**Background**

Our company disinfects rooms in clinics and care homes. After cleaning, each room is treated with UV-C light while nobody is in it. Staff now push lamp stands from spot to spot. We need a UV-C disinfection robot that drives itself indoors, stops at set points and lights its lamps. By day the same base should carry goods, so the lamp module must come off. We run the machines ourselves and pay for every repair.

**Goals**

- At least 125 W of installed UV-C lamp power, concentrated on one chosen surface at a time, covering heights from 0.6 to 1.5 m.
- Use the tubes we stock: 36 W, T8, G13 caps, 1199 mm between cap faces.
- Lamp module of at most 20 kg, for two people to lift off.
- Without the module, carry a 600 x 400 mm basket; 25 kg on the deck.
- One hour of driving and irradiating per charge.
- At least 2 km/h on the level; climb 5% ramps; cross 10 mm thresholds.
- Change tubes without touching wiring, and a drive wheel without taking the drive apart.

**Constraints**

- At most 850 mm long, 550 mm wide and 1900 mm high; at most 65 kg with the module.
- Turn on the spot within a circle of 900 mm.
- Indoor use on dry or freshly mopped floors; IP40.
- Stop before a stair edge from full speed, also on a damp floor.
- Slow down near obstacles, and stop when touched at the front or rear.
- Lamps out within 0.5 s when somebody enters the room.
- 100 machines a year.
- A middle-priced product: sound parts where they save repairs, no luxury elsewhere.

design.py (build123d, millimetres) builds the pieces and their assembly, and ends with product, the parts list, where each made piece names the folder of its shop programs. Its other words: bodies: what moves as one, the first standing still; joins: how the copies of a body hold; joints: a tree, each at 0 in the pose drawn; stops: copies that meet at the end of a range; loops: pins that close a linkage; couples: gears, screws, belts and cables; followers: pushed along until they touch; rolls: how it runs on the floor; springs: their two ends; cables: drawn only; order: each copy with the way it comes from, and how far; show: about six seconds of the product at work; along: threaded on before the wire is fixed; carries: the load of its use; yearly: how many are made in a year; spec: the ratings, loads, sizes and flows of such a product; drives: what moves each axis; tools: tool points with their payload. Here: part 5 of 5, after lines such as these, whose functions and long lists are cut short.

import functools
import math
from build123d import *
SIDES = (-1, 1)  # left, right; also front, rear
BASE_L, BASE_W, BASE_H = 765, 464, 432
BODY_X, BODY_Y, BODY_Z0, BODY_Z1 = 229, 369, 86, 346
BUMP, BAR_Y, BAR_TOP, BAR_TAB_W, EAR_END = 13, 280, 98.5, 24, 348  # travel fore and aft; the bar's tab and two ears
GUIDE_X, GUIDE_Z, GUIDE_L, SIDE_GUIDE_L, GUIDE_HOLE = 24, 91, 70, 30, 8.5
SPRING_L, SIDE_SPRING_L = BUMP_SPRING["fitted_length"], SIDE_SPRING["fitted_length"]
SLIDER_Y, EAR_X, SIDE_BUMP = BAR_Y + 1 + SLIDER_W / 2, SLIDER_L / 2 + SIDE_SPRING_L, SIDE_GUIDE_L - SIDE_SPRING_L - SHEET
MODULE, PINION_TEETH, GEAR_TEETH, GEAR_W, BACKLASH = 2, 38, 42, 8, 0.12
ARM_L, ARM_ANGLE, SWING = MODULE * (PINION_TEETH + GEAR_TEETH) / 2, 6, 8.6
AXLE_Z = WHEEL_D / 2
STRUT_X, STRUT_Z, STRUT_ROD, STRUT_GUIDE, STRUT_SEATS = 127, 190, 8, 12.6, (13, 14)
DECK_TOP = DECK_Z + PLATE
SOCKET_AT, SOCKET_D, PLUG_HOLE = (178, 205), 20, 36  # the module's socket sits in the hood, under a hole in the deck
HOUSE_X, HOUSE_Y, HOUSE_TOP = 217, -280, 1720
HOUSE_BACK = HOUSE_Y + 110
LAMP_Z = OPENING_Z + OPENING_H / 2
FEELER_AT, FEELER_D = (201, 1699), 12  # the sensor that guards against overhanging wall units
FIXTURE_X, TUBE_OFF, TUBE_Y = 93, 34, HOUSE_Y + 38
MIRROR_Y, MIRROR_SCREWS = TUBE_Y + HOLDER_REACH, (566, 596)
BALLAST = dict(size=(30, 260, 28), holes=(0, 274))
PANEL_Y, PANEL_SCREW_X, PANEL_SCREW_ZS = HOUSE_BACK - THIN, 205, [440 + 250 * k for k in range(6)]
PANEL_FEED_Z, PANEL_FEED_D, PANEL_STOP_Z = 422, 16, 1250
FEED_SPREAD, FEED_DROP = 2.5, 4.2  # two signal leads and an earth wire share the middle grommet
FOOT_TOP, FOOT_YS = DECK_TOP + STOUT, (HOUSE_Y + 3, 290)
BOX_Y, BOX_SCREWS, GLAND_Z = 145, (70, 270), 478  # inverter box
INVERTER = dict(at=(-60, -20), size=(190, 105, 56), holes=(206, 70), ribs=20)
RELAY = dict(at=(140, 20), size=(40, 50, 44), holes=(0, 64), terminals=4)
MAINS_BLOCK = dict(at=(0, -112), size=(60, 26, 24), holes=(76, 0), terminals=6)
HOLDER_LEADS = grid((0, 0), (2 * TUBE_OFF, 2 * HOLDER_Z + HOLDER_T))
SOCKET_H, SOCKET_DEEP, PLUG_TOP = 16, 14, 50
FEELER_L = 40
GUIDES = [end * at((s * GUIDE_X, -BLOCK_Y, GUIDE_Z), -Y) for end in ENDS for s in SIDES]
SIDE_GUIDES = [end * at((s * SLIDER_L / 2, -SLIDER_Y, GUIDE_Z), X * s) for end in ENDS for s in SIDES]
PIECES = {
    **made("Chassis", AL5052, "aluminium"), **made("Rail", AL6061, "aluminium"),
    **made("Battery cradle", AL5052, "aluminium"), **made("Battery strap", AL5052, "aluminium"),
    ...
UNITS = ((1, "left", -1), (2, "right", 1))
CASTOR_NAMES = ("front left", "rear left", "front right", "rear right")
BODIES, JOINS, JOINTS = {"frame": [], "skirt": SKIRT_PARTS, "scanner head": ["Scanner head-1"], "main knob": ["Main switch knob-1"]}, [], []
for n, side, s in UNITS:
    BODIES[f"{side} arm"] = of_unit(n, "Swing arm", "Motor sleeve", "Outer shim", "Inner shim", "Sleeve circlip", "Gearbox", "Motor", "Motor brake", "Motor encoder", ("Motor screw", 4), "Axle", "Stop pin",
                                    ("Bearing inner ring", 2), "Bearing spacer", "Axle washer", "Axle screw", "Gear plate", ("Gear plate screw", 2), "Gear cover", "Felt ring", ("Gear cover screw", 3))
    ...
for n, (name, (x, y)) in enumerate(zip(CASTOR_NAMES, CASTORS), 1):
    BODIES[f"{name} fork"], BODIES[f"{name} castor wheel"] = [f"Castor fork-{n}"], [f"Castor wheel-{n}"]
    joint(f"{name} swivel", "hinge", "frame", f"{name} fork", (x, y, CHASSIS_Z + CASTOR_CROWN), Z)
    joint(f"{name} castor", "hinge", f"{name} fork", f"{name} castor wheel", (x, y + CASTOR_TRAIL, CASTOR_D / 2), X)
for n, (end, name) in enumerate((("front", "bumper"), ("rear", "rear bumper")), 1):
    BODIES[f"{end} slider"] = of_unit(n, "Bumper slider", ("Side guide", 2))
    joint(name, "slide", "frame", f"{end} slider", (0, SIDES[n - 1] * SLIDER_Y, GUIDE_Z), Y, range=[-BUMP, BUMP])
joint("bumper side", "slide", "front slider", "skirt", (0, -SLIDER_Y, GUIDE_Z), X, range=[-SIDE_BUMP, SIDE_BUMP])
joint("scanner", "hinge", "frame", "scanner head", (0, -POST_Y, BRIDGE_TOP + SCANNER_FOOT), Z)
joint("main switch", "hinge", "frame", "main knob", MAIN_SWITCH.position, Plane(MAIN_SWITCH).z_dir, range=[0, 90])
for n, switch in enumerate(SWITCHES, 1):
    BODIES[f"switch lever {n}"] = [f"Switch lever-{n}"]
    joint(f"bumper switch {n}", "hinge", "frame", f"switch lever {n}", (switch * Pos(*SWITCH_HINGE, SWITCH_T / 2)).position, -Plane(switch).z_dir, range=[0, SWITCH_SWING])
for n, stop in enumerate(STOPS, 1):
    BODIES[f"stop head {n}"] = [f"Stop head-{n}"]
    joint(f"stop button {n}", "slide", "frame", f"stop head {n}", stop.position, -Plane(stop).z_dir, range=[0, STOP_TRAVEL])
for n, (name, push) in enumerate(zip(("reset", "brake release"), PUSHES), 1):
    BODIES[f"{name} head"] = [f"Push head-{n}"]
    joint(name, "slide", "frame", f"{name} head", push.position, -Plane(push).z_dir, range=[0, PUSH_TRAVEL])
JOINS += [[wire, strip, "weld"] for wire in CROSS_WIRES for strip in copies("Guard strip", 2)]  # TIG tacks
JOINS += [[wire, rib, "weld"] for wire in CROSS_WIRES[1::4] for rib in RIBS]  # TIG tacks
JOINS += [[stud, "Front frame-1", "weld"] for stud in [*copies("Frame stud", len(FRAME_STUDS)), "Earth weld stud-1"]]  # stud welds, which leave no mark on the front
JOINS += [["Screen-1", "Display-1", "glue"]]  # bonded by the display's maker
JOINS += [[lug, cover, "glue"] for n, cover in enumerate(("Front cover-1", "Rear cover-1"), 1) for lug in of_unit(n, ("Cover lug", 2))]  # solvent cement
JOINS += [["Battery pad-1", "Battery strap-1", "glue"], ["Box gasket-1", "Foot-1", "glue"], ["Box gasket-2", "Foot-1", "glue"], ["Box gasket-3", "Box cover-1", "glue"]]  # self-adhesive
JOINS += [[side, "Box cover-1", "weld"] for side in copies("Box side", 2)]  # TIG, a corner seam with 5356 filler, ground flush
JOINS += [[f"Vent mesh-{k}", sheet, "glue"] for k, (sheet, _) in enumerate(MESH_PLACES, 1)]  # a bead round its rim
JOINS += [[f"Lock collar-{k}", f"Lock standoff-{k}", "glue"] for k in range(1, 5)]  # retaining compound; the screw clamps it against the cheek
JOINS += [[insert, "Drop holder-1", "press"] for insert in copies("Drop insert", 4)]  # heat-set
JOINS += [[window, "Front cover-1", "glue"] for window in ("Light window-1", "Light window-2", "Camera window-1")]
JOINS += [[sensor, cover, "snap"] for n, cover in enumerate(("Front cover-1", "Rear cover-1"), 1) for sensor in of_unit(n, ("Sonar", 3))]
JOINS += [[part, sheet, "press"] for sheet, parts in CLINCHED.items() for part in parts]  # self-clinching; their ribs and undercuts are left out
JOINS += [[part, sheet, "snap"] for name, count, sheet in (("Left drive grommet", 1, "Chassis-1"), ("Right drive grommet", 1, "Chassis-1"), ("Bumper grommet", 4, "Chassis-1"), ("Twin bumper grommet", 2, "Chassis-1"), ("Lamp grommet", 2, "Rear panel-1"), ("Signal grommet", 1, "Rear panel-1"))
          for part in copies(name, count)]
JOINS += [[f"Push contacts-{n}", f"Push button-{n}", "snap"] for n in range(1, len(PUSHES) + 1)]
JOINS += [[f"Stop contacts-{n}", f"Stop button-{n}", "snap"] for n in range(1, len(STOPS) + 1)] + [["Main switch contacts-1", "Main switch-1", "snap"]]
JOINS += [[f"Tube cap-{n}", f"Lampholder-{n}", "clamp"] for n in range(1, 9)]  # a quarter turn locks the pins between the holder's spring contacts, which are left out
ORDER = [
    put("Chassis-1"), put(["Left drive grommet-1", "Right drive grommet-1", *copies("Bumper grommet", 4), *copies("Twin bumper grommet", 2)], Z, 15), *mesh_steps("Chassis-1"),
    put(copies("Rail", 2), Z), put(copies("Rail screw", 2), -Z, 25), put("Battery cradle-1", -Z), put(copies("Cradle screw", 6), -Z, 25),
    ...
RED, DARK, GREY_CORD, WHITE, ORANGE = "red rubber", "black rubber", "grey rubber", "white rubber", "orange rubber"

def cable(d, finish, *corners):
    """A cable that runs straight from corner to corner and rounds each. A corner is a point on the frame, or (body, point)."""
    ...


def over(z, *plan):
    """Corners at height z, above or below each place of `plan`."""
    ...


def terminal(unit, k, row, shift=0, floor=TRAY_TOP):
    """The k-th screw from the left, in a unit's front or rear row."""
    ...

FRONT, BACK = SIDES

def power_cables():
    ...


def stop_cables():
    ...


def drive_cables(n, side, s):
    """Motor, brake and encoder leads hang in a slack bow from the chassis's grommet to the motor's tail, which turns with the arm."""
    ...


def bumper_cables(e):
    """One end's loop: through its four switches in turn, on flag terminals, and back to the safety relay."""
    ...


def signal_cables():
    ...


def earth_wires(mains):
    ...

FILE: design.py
def module_cables():
    relay, mains = lambda k, row: terminal(RELAY, k, row, floor=FOOT_TOP), lambda k, row: terminal(MAINS_BLOCK, k, row, floor=FOOT_TOP)
    (x, y), (w, _, h) = INVERTER["at"], INVERTER["size"]
    inside, z, half, relay_back = PANEL_Y - 23, FOOT_TOP + h / 2, BALLAST["size"][1] / 2, RELAY["at"][1] + RELAY["size"][1] / 2
    wires = [cable(8, DARK, (*SOCKET_AT, BODY_Z1 + PLUG_TOP), *over(GLAND_Z, SOCKET_AT, (SOCKET_AT[0], BOX_Y - 25)), *over(z, (RELAY["at"][0], relay_back + 22), (RELAY["at"][0], relay_back))),
             *[cable(4, finish, relay(0, row), *over(460, relay(0, row), (75, y + 14 * row)), (75, y + 14 * row, z), (x + w / 2, y + 14 * row, z)) for row, finish in zip(SIDES, (RED, DARK))],
             cable(6, WHITE, (x - w / 2, y, z), (-190, y, z), (-190, -80, 456), *over(456, mains(2, BACK)), mains(2, BACK)),
             *earth_wires(mains)]
    for s in SIDES:
        start, x = mains(2.5 + 1.5 * s, FRONT), s * FIXTURE_X
        wires.append(cable(6, WHITE, start, *over(446, start, (s * 50, -100)), *over(PANEL_FEED_Z, (x, -115), (x, inside - 3)), (x, inside - 3, LAMP_Z - half)))
        for u, end in HOLDER_LEADS:
            near, e = x + math.copysign(9, u), math.copysign(1, end)
            wires.append(cable(3.5, WHITE, (near, inside + 7, LAMP_Z + e * half), (near, inside + 7, LAMP_Z + e * (half + 40)), (x + u, MIRROR_Y + 20, LAMP_Z + e * (half + 120)),
                               (x + u, MIRROR_Y + 20, LAMP_Z + end), (x + u, MIRROR_Y, LAMP_Z + end)))
    feed = lambda k, u: [relay(k, FRONT), *over(470 + u, relay(k, FRONT), (u, -100)), *over(PANEL_FEED_Z, (u, -145))]
    up_right = HOUSE_X - 21
    return [*wires, cable(4, ORANGE, *feed(2, -FEED_SPREAD), (-FEED_SPREAD, HOUSE_BACK - 33, PANEL_FEED_Z), (-FEED_SPREAD, HOUSE_BACK - 33, PANEL_STOP_Z - 19)),
            cable(4, GREY_CORD, *feed(3, FEED_SPREAD), *over(PANEL_FEED_Z, (FEED_SPREAD, -222), (up_right, -222)), (up_right, -222, FEELER_AT[1]), (FEELER_AT[0], HOUSE_Y + FEELER_L, FEELER_AT[1]))]


CABLES = [*power_cables(), *stop_cables(), *[lead for unit in UNITS for lead in drive_cables(*unit)], *bumper_cables(FRONT), *bumper_cables(BACK), *signal_cables(), *module_cables()]

WHEEL_RPM = 110 * PINION_TEETH / GEAR_TEETH  # without load: 2.8 km/h

# The front drop sensors look 450 ahead of the castors. The controller caps the speed at 0.6 m/s, from which 65 kg stop in 300 on a damp floor.
# It reverses at 0.15 m/s at most and then stops in 24, for the rear ones' 50.
# The bumper's stroke of 13 covers 0.13 m/s: 2.5 to trip, 5.2 in the 40 ms of relay and brake, 5.3 to stop. Scanner and sonars slow it to 0.1 m/s, which takes 9.6, before it touches anything.
# Sideways the skirt stands only 3 outside the covers, and its stroke of 4 covers 0.025 m/s: it turns on the spot only where the scanner sees its circle free, and no faster than that elsewhere.

SLIDERS = 2 * ["front slider"] + 2 * ["rear slider"]
PRESSERS = 2 * (2 * ["Bumper slider"] + 2 * ["Bumper bar"])

product = {
    "name": "UV-C disinfection mobile robot",
    "yearly": 100,
    "pieces": PIECES,
    "bodies": BODIES,
    "joins": JOINS,
    "joints": JOINTS,
    "loops": [{"between": [f"{side} strut tube", "frame"], "at": [s * STRUT_X, 0, STRUT_Z], "axis": [1, 0, 0]} for _, side, s in UNITS]
             + [{"between": ["skirt", "rear slider"], "type": "slot", "at": [0, SLIDER_Y, GUIDE_Z], "axis": [0, 0, 1], "along": [1, 0, 0]}],
    "couples": [{"follows": f"{side} motor", "drive": f"{side} wheel", "ratio": -GEAR_TEETH / PINION_TEETH, "between": [f"Pinion-{n}", f"Wheel gear-{n}"]} for n, side, _ in UNITS],
    "followers": [{"joint": f"bumper switch {n}", "between": [f"Switch lever-{n}", f"{presser}-{(n + 3) // 4}"], "toward": -1} for n, presser in enumerate(PRESSERS, 1)],
    "stops": [*({"joint": f"{side} swing", "at": e * SWING, "between": [f"Stop pin-{n}", f"Drive bracket-{n}"]} for n, side, _ in UNITS for e in SIDES),
              {"joint": "bumper", "at": BUMP, "between": ["Bumper bar-1", "Bumper stop-1"]}, {"joint": "bumper", "at": -BUMP, "between": ["Bumper bar-2", "Bumper stop-2"]},
              *({"joint": "bumper side", "at": s * SIDE_BUMP, "between": ["Bumper bar-1", f"Side guide-{n}"]} for n, _, s in UNITS)],
    "springs": [*({"copy": f"Strut spring-{n}", "from": [f"{side} strut rod", [s * STRUT_X, 0, AXLE_Z + STRUT_SEATS[0]]], "to": [f"{side} strut tube", [s * STRUT_X, 0, STRUT_Z - STRUT_SEATS[1]]]} for n, side, s in UNITS),
                *({"copy": f"Bumper spring-{n}", "from": ["frame", list(guide.position)], "to": [slider, list((guide * Pos(0, 0, SPRING_L)).position)]} for n, (guide, slider) in enumerate(zip(GUIDES, SLIDERS), 1)),
                *({"copy": f"Side spring-{n}", "from": [slider, list(guide.position)], "to": ["skirt", list((guide * Pos(0, 0, SIDE_SPRING_L)).position)]} for n, (guide, slider) in enumerate(zip(SIDE_GUIDES, SLIDERS), 1))],
    "drives": [*({"joint": f"{side} wheel", "by": [f"Gearbox-{n}", f"Motor shaft-{n}"], "rated": 2.9, "peak": 6, "speed": round(6 * WHEEL_RPM), "brake": True} for n, side, _ in UNITS),
               {"joint": "scanner", "by": ["Scanner-1", "Scanner head-1"], "rated": 0.005, "peak": 0.01, "speed": 3600, "brake": False}],
    "tools": [{"on": "Deck-1", "at": [0, 0, DECK_TOP], "payload_kg": 25}],
    "rolls": {"along": [0, -1, 0], "wheels": [*([f"{side} wheel", f"Tyre-{n}"] for n, side, _ in UNITS), *([f"{name} castor", f"Castor wheel-{n}"] for n, name in enumerate(CASTOR_NAMES, 1))]},
    "carries": [{"on": ["Deck-1"], "newtons": 245}],
    "cables": CABLES,
    "order": ORDER,
    "show": [{"move": {"roll": 700, "scanner": 720}, "seconds": 1.5}, {"move": {"bumper": BUMP}, "seconds": 0.2}, {"move": {"bumper": 0}, "seconds": 0.2}, {"move": {"roll": 0, "scanner": 1440}, "seconds": 1.5},
             {"move": {"bumper side": SIDE_BUMP}, "seconds": 0.2}, {"move": {"bumper side": 0}, "seconds": 0.2},
             {"light": True, "move": {"scanner": 2880}, "seconds": 3}, {"light": False, "seconds": 0.3}],
    "spec": {"size": [BASE_L, None, HOUSE_TOP], "grams": 50000, "volts": 24, "watts": 290, "ip": 40, "run_hours": 1},
}
